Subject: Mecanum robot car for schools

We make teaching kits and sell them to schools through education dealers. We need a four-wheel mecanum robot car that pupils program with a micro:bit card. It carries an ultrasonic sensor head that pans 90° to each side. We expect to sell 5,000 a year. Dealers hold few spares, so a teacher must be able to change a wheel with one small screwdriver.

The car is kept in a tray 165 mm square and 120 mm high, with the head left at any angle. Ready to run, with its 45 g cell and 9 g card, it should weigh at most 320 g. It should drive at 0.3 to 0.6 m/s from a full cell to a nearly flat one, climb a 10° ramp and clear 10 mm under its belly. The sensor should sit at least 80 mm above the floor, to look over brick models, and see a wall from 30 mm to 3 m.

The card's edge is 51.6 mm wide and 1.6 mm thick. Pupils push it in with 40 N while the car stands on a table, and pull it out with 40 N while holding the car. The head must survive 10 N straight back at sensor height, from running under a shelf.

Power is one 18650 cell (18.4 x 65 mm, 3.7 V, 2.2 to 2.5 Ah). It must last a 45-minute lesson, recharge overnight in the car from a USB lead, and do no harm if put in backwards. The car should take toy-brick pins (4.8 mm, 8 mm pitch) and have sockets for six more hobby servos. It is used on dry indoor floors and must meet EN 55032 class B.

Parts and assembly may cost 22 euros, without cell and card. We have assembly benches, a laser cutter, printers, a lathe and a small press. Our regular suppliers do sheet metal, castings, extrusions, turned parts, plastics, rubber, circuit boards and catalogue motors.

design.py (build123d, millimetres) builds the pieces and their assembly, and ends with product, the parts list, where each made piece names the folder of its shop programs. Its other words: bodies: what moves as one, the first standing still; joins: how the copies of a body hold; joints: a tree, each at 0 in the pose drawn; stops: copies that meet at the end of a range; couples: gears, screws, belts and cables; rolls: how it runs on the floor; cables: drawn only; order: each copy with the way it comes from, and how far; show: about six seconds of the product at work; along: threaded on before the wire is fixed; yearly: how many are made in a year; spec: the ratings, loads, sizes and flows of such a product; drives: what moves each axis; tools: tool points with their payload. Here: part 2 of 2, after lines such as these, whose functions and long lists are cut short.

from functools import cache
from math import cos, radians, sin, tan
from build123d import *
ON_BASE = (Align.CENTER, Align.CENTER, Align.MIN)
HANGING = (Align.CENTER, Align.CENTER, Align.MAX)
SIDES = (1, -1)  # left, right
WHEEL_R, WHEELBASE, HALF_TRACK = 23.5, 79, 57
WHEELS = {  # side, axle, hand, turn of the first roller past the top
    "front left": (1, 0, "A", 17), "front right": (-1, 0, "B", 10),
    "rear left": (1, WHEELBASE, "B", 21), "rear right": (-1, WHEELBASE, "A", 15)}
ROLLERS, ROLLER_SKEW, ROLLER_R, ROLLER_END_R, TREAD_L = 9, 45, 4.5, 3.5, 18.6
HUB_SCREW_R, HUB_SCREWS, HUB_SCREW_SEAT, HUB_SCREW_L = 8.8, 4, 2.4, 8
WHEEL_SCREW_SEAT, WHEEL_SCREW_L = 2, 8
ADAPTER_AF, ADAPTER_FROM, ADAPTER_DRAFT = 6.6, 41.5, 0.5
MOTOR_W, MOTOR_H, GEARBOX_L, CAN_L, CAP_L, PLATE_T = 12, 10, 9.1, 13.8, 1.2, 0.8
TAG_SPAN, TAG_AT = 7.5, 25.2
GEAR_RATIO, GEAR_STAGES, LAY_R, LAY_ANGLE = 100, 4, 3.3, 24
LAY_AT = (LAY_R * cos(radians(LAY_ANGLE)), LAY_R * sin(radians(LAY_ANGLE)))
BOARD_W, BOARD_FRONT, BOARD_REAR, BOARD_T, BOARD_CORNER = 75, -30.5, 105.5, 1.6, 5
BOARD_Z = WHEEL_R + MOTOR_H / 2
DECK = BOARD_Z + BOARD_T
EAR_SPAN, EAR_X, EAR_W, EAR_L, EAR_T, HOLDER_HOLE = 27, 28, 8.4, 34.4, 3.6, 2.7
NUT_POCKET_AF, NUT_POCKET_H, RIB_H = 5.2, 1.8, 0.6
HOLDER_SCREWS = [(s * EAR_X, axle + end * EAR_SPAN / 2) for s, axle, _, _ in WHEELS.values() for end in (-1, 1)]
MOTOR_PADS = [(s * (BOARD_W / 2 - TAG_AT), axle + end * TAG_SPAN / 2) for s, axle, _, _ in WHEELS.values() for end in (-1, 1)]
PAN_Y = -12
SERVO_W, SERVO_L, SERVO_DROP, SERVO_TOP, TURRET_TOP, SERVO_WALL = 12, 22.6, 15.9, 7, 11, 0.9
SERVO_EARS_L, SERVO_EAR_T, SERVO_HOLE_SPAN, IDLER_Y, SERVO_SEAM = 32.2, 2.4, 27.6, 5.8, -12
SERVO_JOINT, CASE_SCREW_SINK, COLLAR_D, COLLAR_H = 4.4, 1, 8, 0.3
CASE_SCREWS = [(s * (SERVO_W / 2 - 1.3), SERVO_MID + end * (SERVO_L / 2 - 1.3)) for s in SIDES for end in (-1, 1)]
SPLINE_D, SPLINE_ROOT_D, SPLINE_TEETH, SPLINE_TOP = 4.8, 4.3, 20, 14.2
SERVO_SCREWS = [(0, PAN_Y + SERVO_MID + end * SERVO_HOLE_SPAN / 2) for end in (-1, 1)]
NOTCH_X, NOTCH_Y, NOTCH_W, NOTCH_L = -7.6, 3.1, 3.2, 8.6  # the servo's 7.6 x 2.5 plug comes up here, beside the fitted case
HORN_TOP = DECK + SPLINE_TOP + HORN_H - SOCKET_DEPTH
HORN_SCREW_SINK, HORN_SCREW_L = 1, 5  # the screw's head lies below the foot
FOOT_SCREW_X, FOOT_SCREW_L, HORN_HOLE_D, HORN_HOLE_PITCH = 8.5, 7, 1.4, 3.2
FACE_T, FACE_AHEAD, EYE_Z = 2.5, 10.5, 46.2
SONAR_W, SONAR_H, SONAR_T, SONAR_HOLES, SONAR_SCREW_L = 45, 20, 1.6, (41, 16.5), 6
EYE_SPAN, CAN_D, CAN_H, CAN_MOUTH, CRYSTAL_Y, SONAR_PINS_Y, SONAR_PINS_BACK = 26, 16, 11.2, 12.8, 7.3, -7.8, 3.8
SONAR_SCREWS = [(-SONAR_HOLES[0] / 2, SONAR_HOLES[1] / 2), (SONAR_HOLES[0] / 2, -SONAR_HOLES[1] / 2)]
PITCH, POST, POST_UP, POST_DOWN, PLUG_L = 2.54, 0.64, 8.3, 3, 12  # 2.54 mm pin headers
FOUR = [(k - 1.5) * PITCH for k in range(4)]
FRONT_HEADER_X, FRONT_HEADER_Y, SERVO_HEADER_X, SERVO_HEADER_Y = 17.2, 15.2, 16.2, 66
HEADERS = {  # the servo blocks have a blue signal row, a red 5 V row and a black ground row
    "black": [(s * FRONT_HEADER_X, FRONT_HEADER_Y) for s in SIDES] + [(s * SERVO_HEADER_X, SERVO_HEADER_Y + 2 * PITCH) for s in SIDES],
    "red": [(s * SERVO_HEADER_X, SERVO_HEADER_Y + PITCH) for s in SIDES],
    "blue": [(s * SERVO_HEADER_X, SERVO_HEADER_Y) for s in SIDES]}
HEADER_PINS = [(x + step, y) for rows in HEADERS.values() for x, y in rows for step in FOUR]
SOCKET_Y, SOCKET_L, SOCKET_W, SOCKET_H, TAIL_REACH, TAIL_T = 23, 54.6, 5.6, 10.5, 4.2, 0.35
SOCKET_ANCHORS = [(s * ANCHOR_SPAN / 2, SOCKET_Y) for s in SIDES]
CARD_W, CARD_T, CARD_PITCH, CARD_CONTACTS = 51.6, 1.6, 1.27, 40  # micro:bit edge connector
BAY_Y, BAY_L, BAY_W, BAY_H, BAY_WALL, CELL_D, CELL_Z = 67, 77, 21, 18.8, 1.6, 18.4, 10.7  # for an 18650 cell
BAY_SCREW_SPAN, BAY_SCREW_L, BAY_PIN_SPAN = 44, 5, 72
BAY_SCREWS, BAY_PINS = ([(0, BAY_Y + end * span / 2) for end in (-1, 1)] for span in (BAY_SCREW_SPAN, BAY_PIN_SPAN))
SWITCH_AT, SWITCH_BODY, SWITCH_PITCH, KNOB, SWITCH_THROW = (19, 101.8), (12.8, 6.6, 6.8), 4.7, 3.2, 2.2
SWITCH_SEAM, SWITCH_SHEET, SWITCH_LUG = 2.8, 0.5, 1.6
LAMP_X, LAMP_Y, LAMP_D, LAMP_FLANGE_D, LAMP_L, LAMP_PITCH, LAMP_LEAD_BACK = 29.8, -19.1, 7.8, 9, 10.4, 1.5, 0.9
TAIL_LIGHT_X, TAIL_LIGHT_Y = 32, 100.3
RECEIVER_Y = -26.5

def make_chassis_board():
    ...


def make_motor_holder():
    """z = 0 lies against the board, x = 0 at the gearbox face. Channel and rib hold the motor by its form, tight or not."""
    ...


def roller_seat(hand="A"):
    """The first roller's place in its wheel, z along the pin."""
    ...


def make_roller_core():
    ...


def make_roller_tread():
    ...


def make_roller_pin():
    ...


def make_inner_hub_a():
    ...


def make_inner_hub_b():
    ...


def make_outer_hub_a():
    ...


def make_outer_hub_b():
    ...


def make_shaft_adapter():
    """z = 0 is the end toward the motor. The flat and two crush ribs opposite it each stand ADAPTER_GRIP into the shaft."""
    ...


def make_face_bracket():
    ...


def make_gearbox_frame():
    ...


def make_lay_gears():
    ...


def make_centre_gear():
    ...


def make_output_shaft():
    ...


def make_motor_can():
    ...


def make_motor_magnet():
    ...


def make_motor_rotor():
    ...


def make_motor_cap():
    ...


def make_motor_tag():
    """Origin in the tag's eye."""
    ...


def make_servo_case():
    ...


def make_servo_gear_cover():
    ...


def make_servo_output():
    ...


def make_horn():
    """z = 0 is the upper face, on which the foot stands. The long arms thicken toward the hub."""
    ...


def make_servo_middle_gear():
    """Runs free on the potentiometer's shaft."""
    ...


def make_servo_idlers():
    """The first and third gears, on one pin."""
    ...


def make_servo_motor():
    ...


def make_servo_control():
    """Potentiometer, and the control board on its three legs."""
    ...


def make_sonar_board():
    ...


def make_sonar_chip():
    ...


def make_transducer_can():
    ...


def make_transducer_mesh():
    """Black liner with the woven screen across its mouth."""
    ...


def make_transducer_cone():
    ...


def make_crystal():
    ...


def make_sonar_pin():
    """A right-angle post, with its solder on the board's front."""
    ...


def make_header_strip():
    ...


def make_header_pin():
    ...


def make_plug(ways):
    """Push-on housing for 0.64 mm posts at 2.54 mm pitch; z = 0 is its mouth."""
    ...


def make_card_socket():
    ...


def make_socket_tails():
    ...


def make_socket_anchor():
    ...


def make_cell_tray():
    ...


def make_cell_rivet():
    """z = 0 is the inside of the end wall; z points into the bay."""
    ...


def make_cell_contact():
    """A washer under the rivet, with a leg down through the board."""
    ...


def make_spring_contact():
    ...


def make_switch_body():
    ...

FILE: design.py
def make_switch_cover():
    """The steel shell, notched for the body's two lugs."""
    length, width, height = SWITCH_BODY
    with BuildPart() as cover:
        with Locations((0, 0, SWITCH_SEAM)):
            Box(length, width, height - SWITCH_SEAM, align=ON_BASE)
        fillet(cover.edges().filter_by(Axis.X).group_by(Axis.Z)[-1], 0.4)
        Box(length - 2 * SWITCH_SHEET, width - 2 * SWITCH_SHEET, height - SWITCH_SHEET, align=ON_BASE, mode=Mode.SUBTRACT)
        Box(SWITCH_LUG, width, SWITCH_SEAM + SWITCH_LUG, align=ON_BASE, mode=Mode.SUBTRACT)
        Box(KNOB + SWITCH_THROW + 0.2, KNOB + 0.1, height, align=ON_BASE, mode=Mode.SUBTRACT)
    return cover.part


def make_switch_knob():
    with BuildPart() as knob:
        with Locations((0, 0, SWITCH_BODY[2] - 0.55)):
            Box(2 * KNOB + 1, KNOB + 1.2, 2, align=HANGING)
            Box(KNOB, KNOB, 6, align=ON_BASE)
        chamfer(knob.edges().group_by(Axis.Z)[-1], 0.4)
    return knob.part


def make_headlight():
    """8 mm LED on its side: origin on the board, under the back of its flange."""
    height = LAMP_FLANGE_D / 2
    with BuildPart() as lamp:
        with BuildSketch(Plane.YZ) as side:
            with Locations((0, height)):
                Polygon((0, 0), (0, height), (-1.8, height), (-1.8, LAMP_D / 2), (-LAMP_L, LAMP_D / 2), (-LAMP_L, 0), align=None)
            fillet(side.vertices().sort_by_distance((-LAMP_L, LAMP_FLANGE_D))[0], LAMP_D / 2 - 0.05)
        revolve(axis=Axis((0, 0, height), (0, 1, 0)))
        with Locations((LAMP_D / 2 + 0.1, 0, height)):  # the flat that marks pin 1
            Box(2, 4, LAMP_FLANGE_D, align=(Align.MIN, Align.CENTER, Align.CENTER), mode=Mode.SUBTRACT)
        with Locations((0, LAMP_LEAD_BACK + 0.25, height + 0.25)), GridLocations(LAMP_PITCH, 0, 4, 1):
            Box(0.5, LAMP_LEAD_BACK + 0.5, 0.5, align=(Align.CENTER, Align.MAX, Align.MAX))
            Box(0.5, 0.5, height + POST_DOWN, align=(Align.CENTER, Align.MAX, Align.MAX))
    return lamp.part


def make_tail_light():
    with BuildPart() as lamp:  # 5050 package
        Box(5, 5, 1.6, align=ON_BASE)
        with Locations((0, 0, 1.6)):
            Hole(2, 0.2)
    return lamp.part


def make_lead_end():
    with BuildPart() as end:  # a motor lead's stripped end, in its solder
        Cone(1, 0.35, 1.2, align=ON_BASE)
        with Locations((0, 0, 1.8)):
            Cylinder(0.35, 1.8 + BOARD_T / 2, align=HANGING)
    return end.part


def make_receiver():
    with BuildPart() as receiver:
        with Locations((0, 0, 1)):
            Box(5.8, 3, 7, align=ON_BASE)
        chamfer(receiver.edges().group_by(Axis.Z)[-1], 0.2)
        with Locations((0, -1.2, 5)):
            Sphere(2.3, rotation=(90, 0, 0))
        with Locations((0, 0, 1)), GridLocations(PITCH, 0, 3, 1):
            Box(0.5, 0.4, 1 + POST_DOWN, align=HANGING)
            Box(0.7, 0.9, 1, align=HANGING)
    return receiver.part


# ---------------------------------------------------------------- bought: fasteners

def make_screw(d, length, head_d, head_h, pointed=False, washer_d=0.0):
    """Pan head with a cross recess."""
    tip = (0.1 * d, 0.8 * d) if pointed else (0.38 * d, 0.12 * d)
    with BuildPart() as screw:
        with BuildSketch(Plane.XZ) as side:
            Polygon((0, -length), (tip[0], -length), (d / 2, tip[1] - length), (d / 2, 0), (head_d / 2, 0), (head_d / 2, head_h), (0, head_h), align=None)
            fillet(side.vertices().sort_by_distance((head_d / 2, head_h))[0], 0.6 * head_h)
        revolve(axis=Axis.Z)
        if washer_d:
            Cylinder(washer_d / 2, 0.4, align=ON_BASE)
        for turn in (0, 90):
            with BuildSketch(Plane.XZ.rotated((0, 0, turn))):
                Polygon((-0.3 * head_d, head_h), (-0.08 * head_d, 0.25 * head_h), (0.08 * head_d, 0.25 * head_h), (0.3 * head_d, head_h), align=None)
            extrude(amount=0.06 * head_d, both=True, mode=Mode.SUBTRACT)
    return screw.part


def make_countersunk_screw():
    with BuildPart() as screw:  # ISO 7046 M2; origin in the head's top
        Cylinder(1, BAY_SCREW_L, align=HANGING)
        Cone(1, 1.9, 0.9, align=HANGING)
        for turn in (0, 90):
            Box(2, 0.45, 0.6, rotation=(0, 0, turn), align=HANGING, mode=Mode.SUBTRACT)
    return screw.part


def make_nut(d, flats, height, sides=6):
    with BuildPart() as nut:
        with BuildSketch():
            RegularPolygon(flats / 2, sides, major_radius=False, rotation=45 if sides == 4 else 0)
            Circle(d / 2, mode=Mode.SUBTRACT)
        extrude(amount=height)
    return nut.part


# ---------------------------------------------------------------- places

FLIP = Rot(180, 0, 0)


def wheel_place(name):
    """z outward along the axle, x toward the first roller."""
    side, axle, _, turn = WHEELS[name]
    return Plane((side * HALF_TRACK, axle, WHEEL_R), x_dir=(0, -sin(radians(turn)), cos(radians(turn))), z_dir=(side, 0, 0)).location


def motor_place(name):
    side, axle, _, _ = WHEELS[name]
    return Plane((side * BOARD_W / 2, axle, WHEEL_R), x_dir=(0, side, 0), z_dir=(side, 0, 0)).location


def on_deck(x, y, up=0.0):
    return Pos(x, y, DECK + up)


wheels = [wheel_place(name) for name in WHEELS]
motors = [motor_place(name) for name in WHEELS]
of_hand = {hand: [wheel_place(name) for name in WHEELS if WHEELS[name][2] == hand] for hand in "AB"}
rollers = [wheel_place(name) * Rot(0, 0, 360 * k / ROLLERS) * roller_seat(WHEELS[name][2]) for name in WHEELS for k in range(ROLLERS)]
servo = on_deck(0, PAN_Y)
head = Pos(0, PAN_Y, HORN_TOP)
sonar = head * Pos(0, FACE_T - FACE_AHEAD, EYE_Z) * Rot(90, 0, 0)
eyes = [sonar * Pos(s * EYE_SPAN / 2, 0) for s in SIDES]
bay_ends = [on_deck(0, BAY_Y + end * (BAY_L / 2 - BAY_WALL), CELL_Z) * Rot(0, 0, 90 - 90 * end) * Rot(90, 0, 0) for end in (-1, 1)]
head_plug = sonar * Pos(0, SONAR_PINS_Y - 2.6, -SONAR_T - SONAR_PINS_BACK) * Rot(90, 0, 0)
deck_plug = on_deck(-FRONT_HEADER_X, FRONT_HEADER_Y, 2.5)
servo_plug = on_deck(FOUR[0] - SERVO_HEADER_X, SERVO_HEADER_Y + PITCH, 2.5) * Rot(0, 0, 90)

if __name__ == "__main__":
    holder, adapter = make_motor_holder(), make_shaft_adapter()
    core, tread, pin = make_roller_core(), make_roller_tread(), make_roller_pin()
    inner_a, inner_b, outer_a, outer_b = make_inner_hub_a(), make_inner_hub_b(), make_outer_hub_a(), make_outer_hub_b()
    frame, lay, centre, shaft = make_gearbox_frame(), make_lay_gears(), make_centre_gear(), make_output_shaft()
    can, magnet, rotor, cap, tag = make_motor_can(), make_motor_magnet(), make_motor_rotor(), make_motor_cap(), make_motor_tag()
    eye_can, eye_mesh, eye_cone, chip, sonar_pin = make_transducer_can(), make_transducer_mesh(), make_transducer_cone(), make_sonar_chip(), make_sonar_pin()
    strip, post, plug, rivet, anchor = make_header_strip(), make_header_pin(), make_plug(4), make_cell_rivet(), make_socket_anchor()
    headlight, tail_light, lead_end = make_headlight(), make_tail_light(), make_lead_end()
    holder_screw, servo_screw, sonar_screw, tray_screw = make_screw(2.5, 6, 5, 2.1), make_screw(2, 6, 4, 1.6), make_screw(1.6, SONAR_SCREW_L, 2.8, 0.6), make_countersunk_screw()
    hub_screw, horn_screw = make_screw(2, HUB_SCREW_L, 3.8, 1.66, pointed=True), make_screw(2, HORN_SCREW_L, 3.8, HORN_SCREW_SINK - 0.1)
    wheel_screw, foot_screw = make_screw(2, WHEEL_SCREW_L, 3.5, 1.6, washer_d=4.8), make_screw(2, FOOT_SCREW_L, 3.5, 1.6, pointed=True, washer_d=4.8)
    case_screw = make_screw(1, 21, 2.1, 0.8)
    holder_nut, servo_nut, tray_nut, sonar_nut = make_nut(2.5, 5, 2), make_nut(2, 4, 1.2, sides=4), make_nut(2, 4, 1.6), make_nut(1.6, 3.2, 1.3)

    assembly = Compound(children=[
        Pos(0, 0, BOARD_Z) * make_chassis_board(),  # Chassis board-1
        *[Pos(s * BOARD_W / 2, axle, BOARD_Z) * Rot(0, 0, 90 - 90 * s) * holder for s, axle, _, _ in WHEELS.values()],  # Motor holder
        *[on_deck(x, y) * holder_screw for x, y in HOLDER_SCREWS],  # Holder screw
        *[Pos(x, y, BOARD_Z - EAR_T + NUT_POCKET_H) * FLIP * holder_nut for x, y in HOLDER_SCREWS],  # Holder nut
        *[place * frame for place in motors],  # Gearbox frame
        *[place * Pos(LAY_AT) * lay for place in motors],  # Lay gears
        *[place * centre for place in motors],  # Centre gear
        *[place * can for place in motors],  # Motor can
        *[place * Rot(0, 0, turn) * magnet for place in motors for turn in (0, 180)],  # Motor magnet
        *[place * cap for place in motors],  # Motor cap
        *[place * Pos(s * TAG_SPAN / 2, 0, -TAG_AT) * tag for place in motors for s in SIDES],  # Motor tag
        *[on_deck(x, y) * lead_end for x, y in MOTOR_PADS],  # Lead end
        *[place * rotor for place in motors],  # Motor rotor
        *[place * Pos(0, 0, BOARD_W / 2 - HALF_TRACK) * shaft for place in wheels],  # Output shaft
        *[place * Pos(0, 0, ADAPTER_FROM - HALF_TRACK) * adapter for place in wheels],  # Shaft adapter
        *[place * FLIP * inner_a for place in of_hand["A"]],  # Inner hub A
        *[place * FLIP * inner_b for place in of_hand["B"]],  # Inner hub B
        *[place * outer_a for place in of_hand["A"]],  # Outer hub A
        *[place * outer_b for place in of_hand["B"]],  # Outer hub B
        *[place * FLIP * Pos(0, 0, HUB_SCREW_SEAT) * seat * hub_screw for place in wheels for seat in PolarLocations(HUB_SCREW_R, HUB_SCREWS, 45)],  # Hub screw
        *[place * Pos(0, 0, WHEEL_SCREW_SEAT) * wheel_screw for place in wheels],  # Wheel screw
        *[place * pin for place in rollers],  # Roller pin
        *[place * core for place in rollers],  # Roller core
        *[place * tread for place in rollers],  # Roller tread
        servo * make_servo_case(),  # Servo case-1
        servo * make_servo_gear_cover(),  # Servo gear cover-1
        *[servo * Pos(x, y, CASE_SCREW_SINK - SERVO_DROP) * FLIP * case_screw for x, y in CASE_SCREWS],  # Servo case screw
        servo * make_servo_output(),  # Servo output-1
        servo * make_servo_middle_gear(),  # Servo middle gear-1
        servo * Pos(0, IDLER_Y) * make_servo_idlers(),  # Servo idlers-1
        servo * Pos(0, 2 * IDLER_Y) * make_servo_motor(),  # Servo motor-1
        servo * make_servo_control(),  # Servo control-1
        *[on_deck(x, y, SERVO_EAR_T) * servo_screw for x, y in SERVO_SCREWS],  # Servo screw
        *[Pos(x, y, BOARD_Z) * FLIP * servo_nut for x, y in SERVO_SCREWS],  # Servo nut
        head * make_horn(),  # Horn-1
        head * Pos(0, 0, -HORN_SCREW_SINK) * horn_screw,  # Horn screw-1
        head * make_face_bracket(),  # Face bracket-1
        *[head * Pos(s * FOOT_SCREW_X, 0, FACE_T) * foot_screw for s in SIDES],  # Foot screw
        sonar * make_sonar_board(),  # Sonar board-1
        *[place * eye_can for place in eyes],  # Transducer can
        *[place * eye_mesh for place in eyes],  # Transducer mesh
        *[place * eye_cone for place in eyes],  # Transducer cone
        sonar * Pos(0, CRYSTAL_Y) * make_crystal(),  # Crystal-1
        *[sonar * Pos(k * EYE_SPAN / 2, 1.5, -SONAR_T) * chip for k in (-1, 0, 1)],  # Sonar chip
        sonar * Pos(0, SONAR_PINS_Y, -SONAR_T) * FLIP * strip,  # Sonar header-1
        *[sonar * Pos(x, SONAR_PINS_Y) * sonar_pin for x in FOUR],  # Sonar pin
        *[sonar * Pos(x, y, FACE_T) * sonar_screw for x, y in SONAR_SCREWS],  # Sonar screw
        *[sonar * Pos(x, y, -SONAR_T) * FLIP * sonar_nut for x, y in SONAR_SCREWS],  # Sonar nut
        *[place * plug for place in (head_plug, deck_plug)],  # Sonar plug
        servo_plug * make_plug(3),  # Servo plug-1
        *[on_deck(x, y) * strip for x, y in HEADERS["black"]],  # Black header
        *[on_deck(x, y) * strip for x, y in HEADERS["red"]],  # Red header
        *[on_deck(x, y) * strip for x, y in HEADERS["blue"]],  # Blue header
        *[on_deck(x, y) * post for x, y in HEADER_PINS],  # Header pin
        on_deck(0, SOCKET_Y) * make_card_socket(),  # Card socket-1
        on_deck(0, SOCKET_Y) * make_socket_tails(),  # Socket tails-1
        *[on_deck(x, y) * anchor for x, y in SOCKET_ANCHORS],  # Socket anchor
        on_deck(0, BAY_Y) * make_cell_tray(),  # Cell tray-1
        *[place * rivet for place in bay_ends],  # Cell rivet
        bay_ends[0] * make_spring_contact(),  # Spring contact-1
        bay_ends[1] * make_cell_contact(),  # Cell contact-1
        *[on_deck(x, y, 1.4) * tray_screw for x, y in BAY_SCREWS],  # Tray screw
        *[Pos(x, y, BOARD_Z) * FLIP * tray_nut for x, y in BAY_SCREWS],  # Tray nut
        on_deck(*SWITCH_AT) * make_switch_body(),  # Switch body-1
        on_deck(*SWITCH_AT) * make_switch_cover(),  # Switch cover-1
        on_deck(*SWITCH_AT) * Pos(-SWITCH_THROW / 2, 0) * make_switch_knob(),  # Switch knob-1
        *[on_deck(s * LAMP_X, LAMP_Y) * headlight for s in SIDES],  # Headlight
        *[on_deck(s * TAIL_LIGHT_X, TAIL_LIGHT_Y) * tail_light for s in SIDES],  # Tail light
        on_deck(0, RECEIVER_Y) * make_receiver(),  # Infrared receiver-1
    ])

N20 = "GA12-N20 gear motor with 100:1 spur gearbox, 3 to 6 V; at 3.7 V 185 rpm, 0.7 A stalled"
PAN_SERVO = "metal-geared micro servo of the SG90's size, 20-tooth spline tapped M2, 5 V 0.6 A"
SR04 = "HC-SR04 ultrasonic module 5 V 15 mA"
HEADER = "pin header 1 x 4, 2.54 mm, 3 A"
EDGE_SOCKET = "micro:bit edge socket, upright, 2 x 40 contacts, with two solder anchors"
BAY = "battery holder for one 18650 cell, with solder pins"
SLIDE = "slide switch SS-12D10, 3 A"
YELLOW = "#f7b916 plastic"


def thread(d, pitch, length, male=True, top=0):
    return [{"male": male, "d": d, "pitch": pitch, "from": [0, 0, top], "to": [0, 0, top - length]}]


def bought(name, material, finish, grams):
    return {"bought": name, "material": material, "finish": finish, "grams": grams}


pieces = {
    "Chassis board": {"folder": "chassis_board", "material": "FR4", "finish": "black plastic"},
    "Motor holder": {"folder": "motor_holder", "material": "ABS", "finish": "#2f6ea5 plastic"},
    "Shaft adapter": {"folder": "shaft_adapter", "material": "acetal (POM)", "finish": "black plastic"},
    "Inner hub A": {"folder": "inner_hub_a", "material": "ABS", "finish": YELLOW},
    "Inner hub B": {"folder": "inner_hub_b", "material": "ABS", "finish": YELLOW},
    "Outer hub A": {"folder": "outer_hub_a", "material": "ABS", "finish": YELLOW},
    "Outer hub B": {"folder": "outer_hub_b", "material": "ABS", "finish": YELLOW},
    "Roller core": {"folder": "roller_core", "material": "PA6", "finish": "#3a2418 plastic"},
    "Roller tread": {"folder": "roller_tread", "material": "TPE", "finish": "black rubber"},
    "Roller pin": {"folder": "roller_pin", "material": "stainless steel 304", "finish": "stainless steel"},
    "Face bracket": {"folder": "face_bracket", "material": "PETG", "finish": "#f5bd0c plastic"},
    "Gearbox frame": bought(N20, "brass", "brass", 2.5),
    "Lay gears": bought(N20, "steel", "steel", 0.4),
    "Centre gear": bought(N20, "steel", "steel", 0.2),
    "Output shaft": bought(N20, "steel", "steel", 0.8),
    "Motor can": bought(N20, "steel", "zinc steel", 2.2),
    "Motor magnet": bought(N20, "ferrite", "dark grey paint", 0.5),
    "Motor rotor": bought(N20, "copper", "copper", 2.3),
    "Motor cap": bought(N20, "PA6", "black plastic", 0.2),
    "Motor tag": bought(N20, "brass", "tin", 0.01),
    "Lead end": bought("motor lead, 26 AWG, its stripped end with solder", "copper", "tin", 0.025),
    "Servo case": bought(PAN_SERVO, "PC", "#1b3c9c plastic", 2.1),
    "Servo gear cover": bought(PAN_SERVO, "PC", "#0a3cff clear plastic", 0.6),
    "Servo case screw": bought(PAN_SERVO, "steel", "nickel", 0.14),
    "Servo output": {**bought(PAN_SERVO, "brass", "brass", 2.3), "threads": thread(2, 0.4, 6, male=False, top=SPLINE_TOP)},
    "Servo middle gear": bought(PAN_SERVO, "brass", "brass", 0.9),
    "Servo idlers": bought(PAN_SERVO, "brass", "brass", 1.4),
    "Servo motor": bought(PAN_SERVO, "steel", "zinc steel", 3.5),
    "Servo control": bought(PAN_SERVO, "FR4", "#1d4a35 plastic", 1.5),
    "Horn": bought("cross horn with 20-tooth spline, from the servo's bag", "PA6", "white plastic", 0.6),
    "Sonar board": bought(SR04, "FR4", "#12345e plastic", 2.8),
    "Transducer can": bought(SR04, "aluminium", "aluminium", 1.5),
    "Transducer mesh": bought(SR04, "PA6", "black plastic", 0.4),
    "Transducer cone": bought(SR04, "aluminium", "aluminium", 0.3),
    "Crystal": bought(SR04, "steel", "nickel", 0.5),
    "Sonar chip": bought(SR04, "epoxy", "black plastic", 0.15),
    "Sonar header": bought(SR04, "PA6", "black plastic", 0.1),
    "Sonar pin": bought(SR04, "brass", "tin", 0.05),
    "Sonar plug": bought("4-way 2.54 mm plug of a 100 mm jumper cable", "PA6", "black plastic", 1.8),
    "Servo plug": bought("3-way 2.54 mm plug of the servo's lead", "PA6", "black plastic", 1.5),
    "Black header": bought(HEADER, "PA6", "black plastic", 0.1),
    "Red header": bought(HEADER, "PA6", "#d02030 plastic", 0.1),
    "Blue header": bought(HEADER, "PA6", "#2a6fd0 plastic", 0.1),
    "Header pin": bought(HEADER, "brass", "tin", 0.04),
    "Card socket": bought(EDGE_SOCKET, "PA6", "#26262b plastic", 3.6),
    "Socket tails": bought(EDGE_SOCKET, "phosphor bronze", "tin", 0.7),
    "Socket anchor": bought(EDGE_SOCKET, "brass", "tin", 0.04),
    "Cell tray": bought(BAY, "ABS", "black plastic", 6),
    "Cell rivet": bought(BAY, "brass", "brass", 0.15),
    "Cell contact": bought(BAY, "steel", "nickel", 0.25),
    "Spring contact": bought(BAY, "spring steel", "nickel", 0.5),
    "Switch body": bought(SLIDE, "PA6", "black plastic", 0.6),
    "Switch cover": bought(SLIDE, "steel", "#5c5854 paint", 0.7),
    "Switch knob": bought(SLIDE, "acetal", "black plastic", 0.2),
    "Headlight": bought("8 mm diffused addressable RGB LED, 5 V 60 mA", "epoxy", "#dcd8e0 plastic", 0.7),
    "Tail light": bought("addressable RGB LED, 5050 package, 5 V 60 mA", "epoxy", "white plastic", 0.1),
    "Infrared receiver": bought("TSOP38238 infrared receiver, 38 kHz, 3 V", "epoxy", "black plastic", 0.4),
    # The steel machine screws come with a nylon locking patch
    "Holder screw": {"bought": "ISO7045 M2.5x6", "finish": "blackened steel"},
    "Holder nut": {"bought": "ISO4032 M2.5", "finish": "blackened steel"},
    "Servo screw": {"bought": "ISO7045 M2x6"},
    # The servo's case keeps its square nuts from turning; the screws under the cell are nylon
    "Servo nut": {**bought("square nut M2, DIN 562", "steel", "zinc steel", 0.12), "threads": thread(2, 0.4, -1.2, male=False)},
    "Tray nut": {**bought("nylon hexagon nut M2, DIN 934", "PA6", "black plastic", 0.02), "threads": thread(2, 0.4, -1.6, male=False)},
    "Sonar nut": {"bought": "ISO4032 M1.6"},
    "Hub screw": {"bought": "TAPPING 2x8"},
    "Horn screw": {**bought("thin-head machine screw M2 x 5, cross recess", "steel", "nickel", 0.15), "threads": thread(2, 0.4, HORN_SCREW_L)},
    "Sonar screw": {**bought("miniature cross-recessed screw M1.6 x 6, JCIS 10-70", "steel", "nickel", 0.09), "threads": thread(1.6, 0.35, SONAR_SCREW_L)},
    "Tray screw": {**bought("nylon countersunk cross-recessed screw M2 x 5, ISO 7046", "PA6", "black plastic", 0.02), "threads": thread(2, 0.4, BAY_SCREW_L)},
    "Wheel screw": {**bought("washer-head tapping screw for plastics 2 x 8, flat end, cross recess", "steel", "nickel", 0.3), "threads": thread(2, -0.9, WHEEL_SCREW_L)},
    "Foot screw": {**bought("washer-head tapping screw for plastics 2 x 7, cross recess, from the servo's bag", "steel", "nickel", 0.25), "threads": thread(2, -0.9, FOOT_SCREW_L)},
}


def copies(name, count=1, which=0):
    """The names of the which-th set of count copies."""
    return [f"{name}-{which * count + k + 1}" for k in range(count)]


def way(place):
    return tuple(round(v, 6) for v in place.z_axis.direction)


def put(names, direction, travel=20):
    return {"put": names, "from": direction, "travel": travel}


UP, DOWN, AHEAD, BEHIND = (0, 0, 1), (0, 0, -1), (0, -1, 0), (0, 1, 0)
sonar_unit = ["Sonar board-1", "Crystal-1", "Sonar header-1", *copies("Sonar chip", 3), *copies("Sonar pin", 4),
              *copies("Transducer can", 2), *copies("Transducer mesh", 2), *copies("Transducer cone", 2)]
servo_unit = ["Servo case-1", "Servo output-1", "Servo middle gear-1", "Servo idlers-1", "Servo motor-1", "Servo control-1",
              "Servo gear cover-1", *copies("Servo case screw", 4)]
strips = [name for colour, rows in HEADERS.items() for name in copies(f"{colour.title()} header", len(rows))]
lamps = [*copies("Headlight", 2), *copies("Tail light", 2), "Infrared receiver-1"]

bodies = {
    "chassis": ["Chassis board-1"],
    "head": ["Servo output-1", "Horn-1", "Horn screw-1", "Face bracket-1", "Sonar plug-1", *sonar_unit,
             *copies("Foot screw", 2), *copies("Sonar screw", 2), *copies("Sonar nut", 2)],
    "switch knob": ["Switch knob-1"]}
joints = [
    {"name": "pan", "type": "hinge", "on": "chassis", "moves": "head", "at": (0, PAN_Y, HORN_TOP), "axis": UP, "range": [-90, 90]},
    {"name": "power switch", "type": "slide", "on": "chassis", "moves": "switch knob", "at": (*SWITCH_AT, DECK + SWITCH_BODY[2]), "axis": (1, 0, 0), "range": [0, SWITCH_THROW]}]
drives = [{"joint": "pan", "by": ["Servo case-1", "Servo output-1"], "rated": 0.05, "peak": 0.15, "speed": 500}]
couples, tyres = [], []
soldered = [*copies("Header pin", len(HEADER_PINS)), "Cell contact-1", "Spring contact-1", *copies("Lead end", len(MOTOR_PADS)), *lamps,
            "Socket tails-1", *copies("Socket anchor", 2), "Switch body-1"]
joins = [[name, "Chassis board-1", "solder"] for name in soldered] + [
    ["Horn-1", "Servo output-1", "press"],  # a push fit: the spline's teeth drive and the screw holds
    # A plug's spring contacts grip each of its pins, and it pulls off by hand
    ["Sonar plug-1", "Sonar pin-1", "press"], ["Sonar plug-2", "Header pin-5", "press"], ["Servo plug-1", "Header pin-13", "press"],
    *[["Sonar header-1", pin, "press"] for pin in copies("Sonar pin", 4)],
    *[[name, pin, "press"] for k, name in enumerate(strips) for pin in copies("Header pin", 4, k)]]
order = [
    {"put": ["Chassis board-1"]}, put(lamps, UP), put(["Card socket-1", "Socket tails-1", *copies("Socket anchor", 2)], UP),
    put(["Switch body-1", "Switch cover-1", "Switch knob-1"], UP),
    *[put([name, *copies("Header pin", 4, k)], UP) for k, name in enumerate(strips)],
    put(["Cell tray-1", "Cell contact-1", "Spring contact-1", *copies("Cell rivet", 2)], UP),
    put(copies("Tray screw", 2), UP, 30), put(copies("Tray nut", 2), DOWN)]
wheel_steps = []

for n, (name, (side, axle, hand, _)) in enumerate(WHEELS.items()):
    out, inward, wheel, motor = (side, 0, 0), (-side, 0, 0), f"{name} wheel", f"{name} rotor"
    own = lambda piece, count=1: copies(piece, count, n)
    inner_hub, outer_hub = (copies(f"{half} hub {hand}", 1, n // 2) for half in ("Inner", "Outer"))
    bodies[wheel] = [*own("Output shaft"), *own("Shaft adapter"), *inner_hub, *outer_hub, *own("Hub screw", HUB_SCREWS), *own("Wheel screw"), *own("Roller pin", ROLLERS)]
    bodies[motor] = own("Motor rotor")
    joints += [{"name": body, "type": "hinge", "on": "chassis", "moves": body, "at": (side * x, axle, WHEEL_R), "axis": (1, 0, 0)}
               for body, x in ((wheel, BOARD_W / 2), (motor, BOARD_W / 2 - GEARBOX_L))]
    couples.append({"follows": motor, "drive": wheel, "ratio": GEAR_RATIO, "between": [*own("Motor rotor"), *own("Output shaft")], "unit": True})
    drives.append({"joint": wheel, "by": [*own("Motor can"), *own("Motor rotor")], "rated": 0.015, "peak": 0.055, "speed": 1100})  # after the bridge's loss
    tyres.append([wheel, *own("Roller tread", ROLLERS)])
    joins.append([*own("Shaft adapter"), *own("Output shaft"), "press"])
    order += [
        {"group": f"{name} gearmotor", "steps": [
            {"put": [*own("Gearbox frame"), *own("Lay gears"), *own("Centre gear"), *own("Output shaft"), *own("Motor can"), *own("Motor magnet", 2),
                     *own("Motor rotor"), *own("Motor cap"), *own("Motor tag", 2)]},
            put(own("Shaft adapter"), out)]},  # a split clamp holds the bare shaft ahead of its bush, so the gearbox takes none of the press's force
        put([f"@{name} gearmotor"], DOWN),
        put(own("Motor holder"), DOWN), put(own("Holder nut", 2), DOWN), put(own("Holder screw", 2), UP),
        put(own("Lead end", 2), UP)]  # the leads come from below and only their solder from above
    loading = []
    for k in range(n * ROLLERS, (n + 1) * ROLLERS):
        roller, pair = f"{name} roller {k % ROLLERS + 1}", [f"Roller core-{k + 1}", f"Roller tread-{k + 1}"]
        bodies[roller] = pair
        joints.append({"name": roller, "type": "hinge", "on": wheel, "moves": roller, "at": tuple(rollers[k].position), "axis": way(rollers[k])})
        joins += [[*pair, "overmould"], [f"Roller pin-{k + 1}", *inner_hub, "press"]]
        wheel_steps.append({"group": roller, "steps": [{"put": pair[:1]}, put(pair[1:], way(rollers[k]))]})
        loading += [put([f"Roller pin-{k + 1}"], way(rollers[k])), put([f"@{roller}"], way(rollers[k]), 30)]
    wheel_steps += [
        {"group": wheel, "steps": [{"put": inner_hub}, *loading, put(outer_hub, out), put(own("Hub screw", HUB_SCREWS), inward)]},
        put([f"@{wheel}"], out, 30), put(own("Wheel screw"), out)]

order += [
    put(servo_unit, UP, 30),  # its plug and lead go ahead through the window, and come up again through the side notch
    put(copies("Servo screw", 2), UP), put(copies("Servo nut", 2), DOWN),
    {"group": "head", "steps": [
        {"put": ["Face bracket-1"]}, put(sonar_unit, BEHIND), put(copies("Sonar screw", 2), AHEAD), put(copies("Sonar nut", 2), BEHIND)]},
    put(["Horn-1"], UP), put(["Horn screw-1"], UP), put(["@head"], UP), put(copies("Foot screw", 2), UP, 12),
    put(["Sonar plug-1"], DOWN, 10), put(["Sonar plug-2", "Servo plug-1"], UP),
    *wheel_steps]

# The user adds the cell and the micro:bit card. The slide switch, drawn on, is the only stop. It carries 0.4 mA and works the gate of a
# 35 A transistor, which cuts the cell from every rail but the charger's.
#   VBUS  5 V, 0.25 A: micro-USB, to the TP4056 charger with its thermistor.
#   VBAT  3.7 V: the 18650 cell. 1.7 A running, 3.8 A with motors and pan stalled, 5.6 A for a moment with +5V fully loaded as well.
#         Its protector opens at 7 A (0.15 V over 21 milliohms); a resettable fuse holds 4 A, and a diode holds the protector shut if the cell is reversed.
#   +5V   2 A: TPS61022 step-up with 220 uF, behind a resettable fuse that holds 2 A and opens at 3.5 A. A dead short opens the protector.
#         Pan, lights and sonar take 0.86 A at most, which leaves seven added servos 0.16 A each, or one or two their starting current.
#         Card pin P12 sets the lights through a level shifter.
#   +3V   0.3 A: AP2127K regulator behind an ideal diode, for card, PCA9685, receiver and buzzer. A card on its own USB lead feeds
#         this rail alone: the diode keeps it from VBAT, and so from motors, servos and lights.
# Wheel motors, 0.55 A each at stall behind the bridge: one of the four 1 A bridges in two DRV8847 on VBAT, worked by PCA9685 outputs 0 to 7,
#   by two soldered leads. Each driver's heat pad passes the 0.9 W of two stalled motors into the ground pours. No encoders or brakes.
# Pan servo, 0.6 A at stall: PCA9685 output 8 and +5V at the outermost right servo header, by its own three-core lead.
# Sonar, 15 mA: +5V, trigger from card pin P14, echo through a divider to P15, at the right front header, by four wires.
cables = [{"d": 0.9, "finish": ("red rubber", "black rubber")[k % 2], "through": [["chassis", (x, y, WHEEL_R), UP], ["chassis", (x, y, BOARD_Z + 0.5), UP]]}
          for k, (x, y) in enumerate(MOTOR_PADS)]
for step, colour in zip(FOUR, ("#f0d020", "#f08030", "#d02030", "#7a4a40")):
    plug_end, near = head_plug * Pos(0, 0, PLUG_L), step / PITCH * 1.45
    cables.append({"d": 1.3, "finish": f"{colour} rubber", "through": [
        ["head", (step, plug_end.position.Y, plug_end.position.Z + 1), DOWN],
        ["head", (step + 1, -8.5, 58), BEHIND],
        ["chassis", (-6 + 0.6 * near, 2 + near, 62 - 0.3 * near), (-0.75, 0.35, 0.55)],
        ["chassis", (-21, 7 + near, 70 - 0.5 * near), (-1, 0.25, 0)],
        ["chassis", (-26.5 + 0.6 * near, 11 + near, 62), (0.25, 0.3, -1)],
        ["chassis", (step - FRONT_HEADER_X, FRONT_HEADER_Y, DECK + PLUG_L + 3), DOWN],
        ["chassis", (step - FRONT_HEADER_X, FRONT_HEADER_Y, DECK + PLUG_L + 1.5), DOWN]]})
for k, colour in zip((-1, 0, 1), ("#f09020", "#d02030", "#5a3028")):
    near, socket_at = 1.15 * k, (servo_plug.position.X, servo_plug.position.Y + k * PITCH)
    cables.append({"d": 1.1, "finish": f"{colour} rubber", "through": [
        ["chassis", (near, PAN_Y - SERVO_W / 2 + 1, DECK + SERVO_SEAM), AHEAD],
        ["chassis", (near - 0.2, PAN_Y - 9.1, 15.1), (-0.1, 0, -1)],
        ["chassis", (0.8 * near - 2.2, PAN_Y - 5.6 + 0.6 * near, 12.2), (-0.6, 0.8, 0)],
        ["chassis", (0.3 * near - 7.2, PAN_Y - 0.5 + near, 13.1), (-0.5, 0.6, 0.55)],
        ["chassis", (-8.2, PAN_Y + 6 + 0.9 * near, 19.5 - 0.6 * near), (0, 0.6, 0.8)],
        ["chassis", (NOTCH_X, NOTCH_Y - 1.5 + near, BOARD_Z - 1), UP],
        ["chassis", (NOTCH_X, NOTCH_Y - 1.5 + near, DECK + 1), UP],
        ["chassis", (-8.2, 9 + near, 45), (-0.15, 0.5, 0.85)],
        ["chassis", (-19, 17 + 0.4 * near, 61 - near), (-0.8, 0.1, 0.55)],
        ["chassis", (-CARD_W / 2 - 3.2, SOCKET_Y, 67 - near), BEHIND],  # round the edge of the user's card
        ["chassis", (-24 + 0.5 * near, 50, 63 - near), (0.2, 1, -0.2)],
        ["chassis", (*socket_at, DECK + PLUG_L + 4), DOWN],
        ["chassis", (*socket_at, DECK + PLUG_L + 1.5), DOWN]]})

product = {
    "name": "Mecanum robot car for micro:bit",
    "yearly": 5000,
    "pieces": pieces,
    "bodies": bodies,
    "joins": joins,
    "joints": joints,
    "stops": [{"joint": "power switch", "at": at, "between": ["Switch knob-1", "Switch body-1"]} for at in (0, SWITCH_THROW)],
    "couples": couples,
    "drives": drives,
    "tools": [{"on": "Cell tray-1", "at": (0, BAY_Y, DECK + CELL_Z), "payload_kg": 0.054}],  # the user's cell and card
    "rolls": {"along": AHEAD, "wheels": tyres},  # with its wheels turning against each other it also goes sideways and spins
    "cables": cables,
    "order": order,
    "show": [
        {"move": {"roll": 160}, "seconds": 1.6}, {"light": True, "seconds": 0.4}, {"move": {"pan": 85}, "seconds": 0.8},
        {"move": {"pan": -85}, "seconds": 1.3}, {"move": {"pan": 0}, "seconds": 0.7}, {"move": {"roll": 0}, "seconds": 1.4}],
    "spec": {"size": [137, 137, 105], "grams": 241, "volts": 3.7,
             "loads": [{"on": "Card socket-1", "newtons": 40, "way": DOWN},  # pushing the card in
                       {"on": "Card socket-1", "newtons": 40, "way": UP},  # pulling it out, with the car held
                       {"on": "Face bracket-1", "newtons": 10, "way": BEHIND, "at": (0, PAN_Y - FACE_AHEAD, HORN_TOP + EYE_Z)}]},  # running into an edge
}
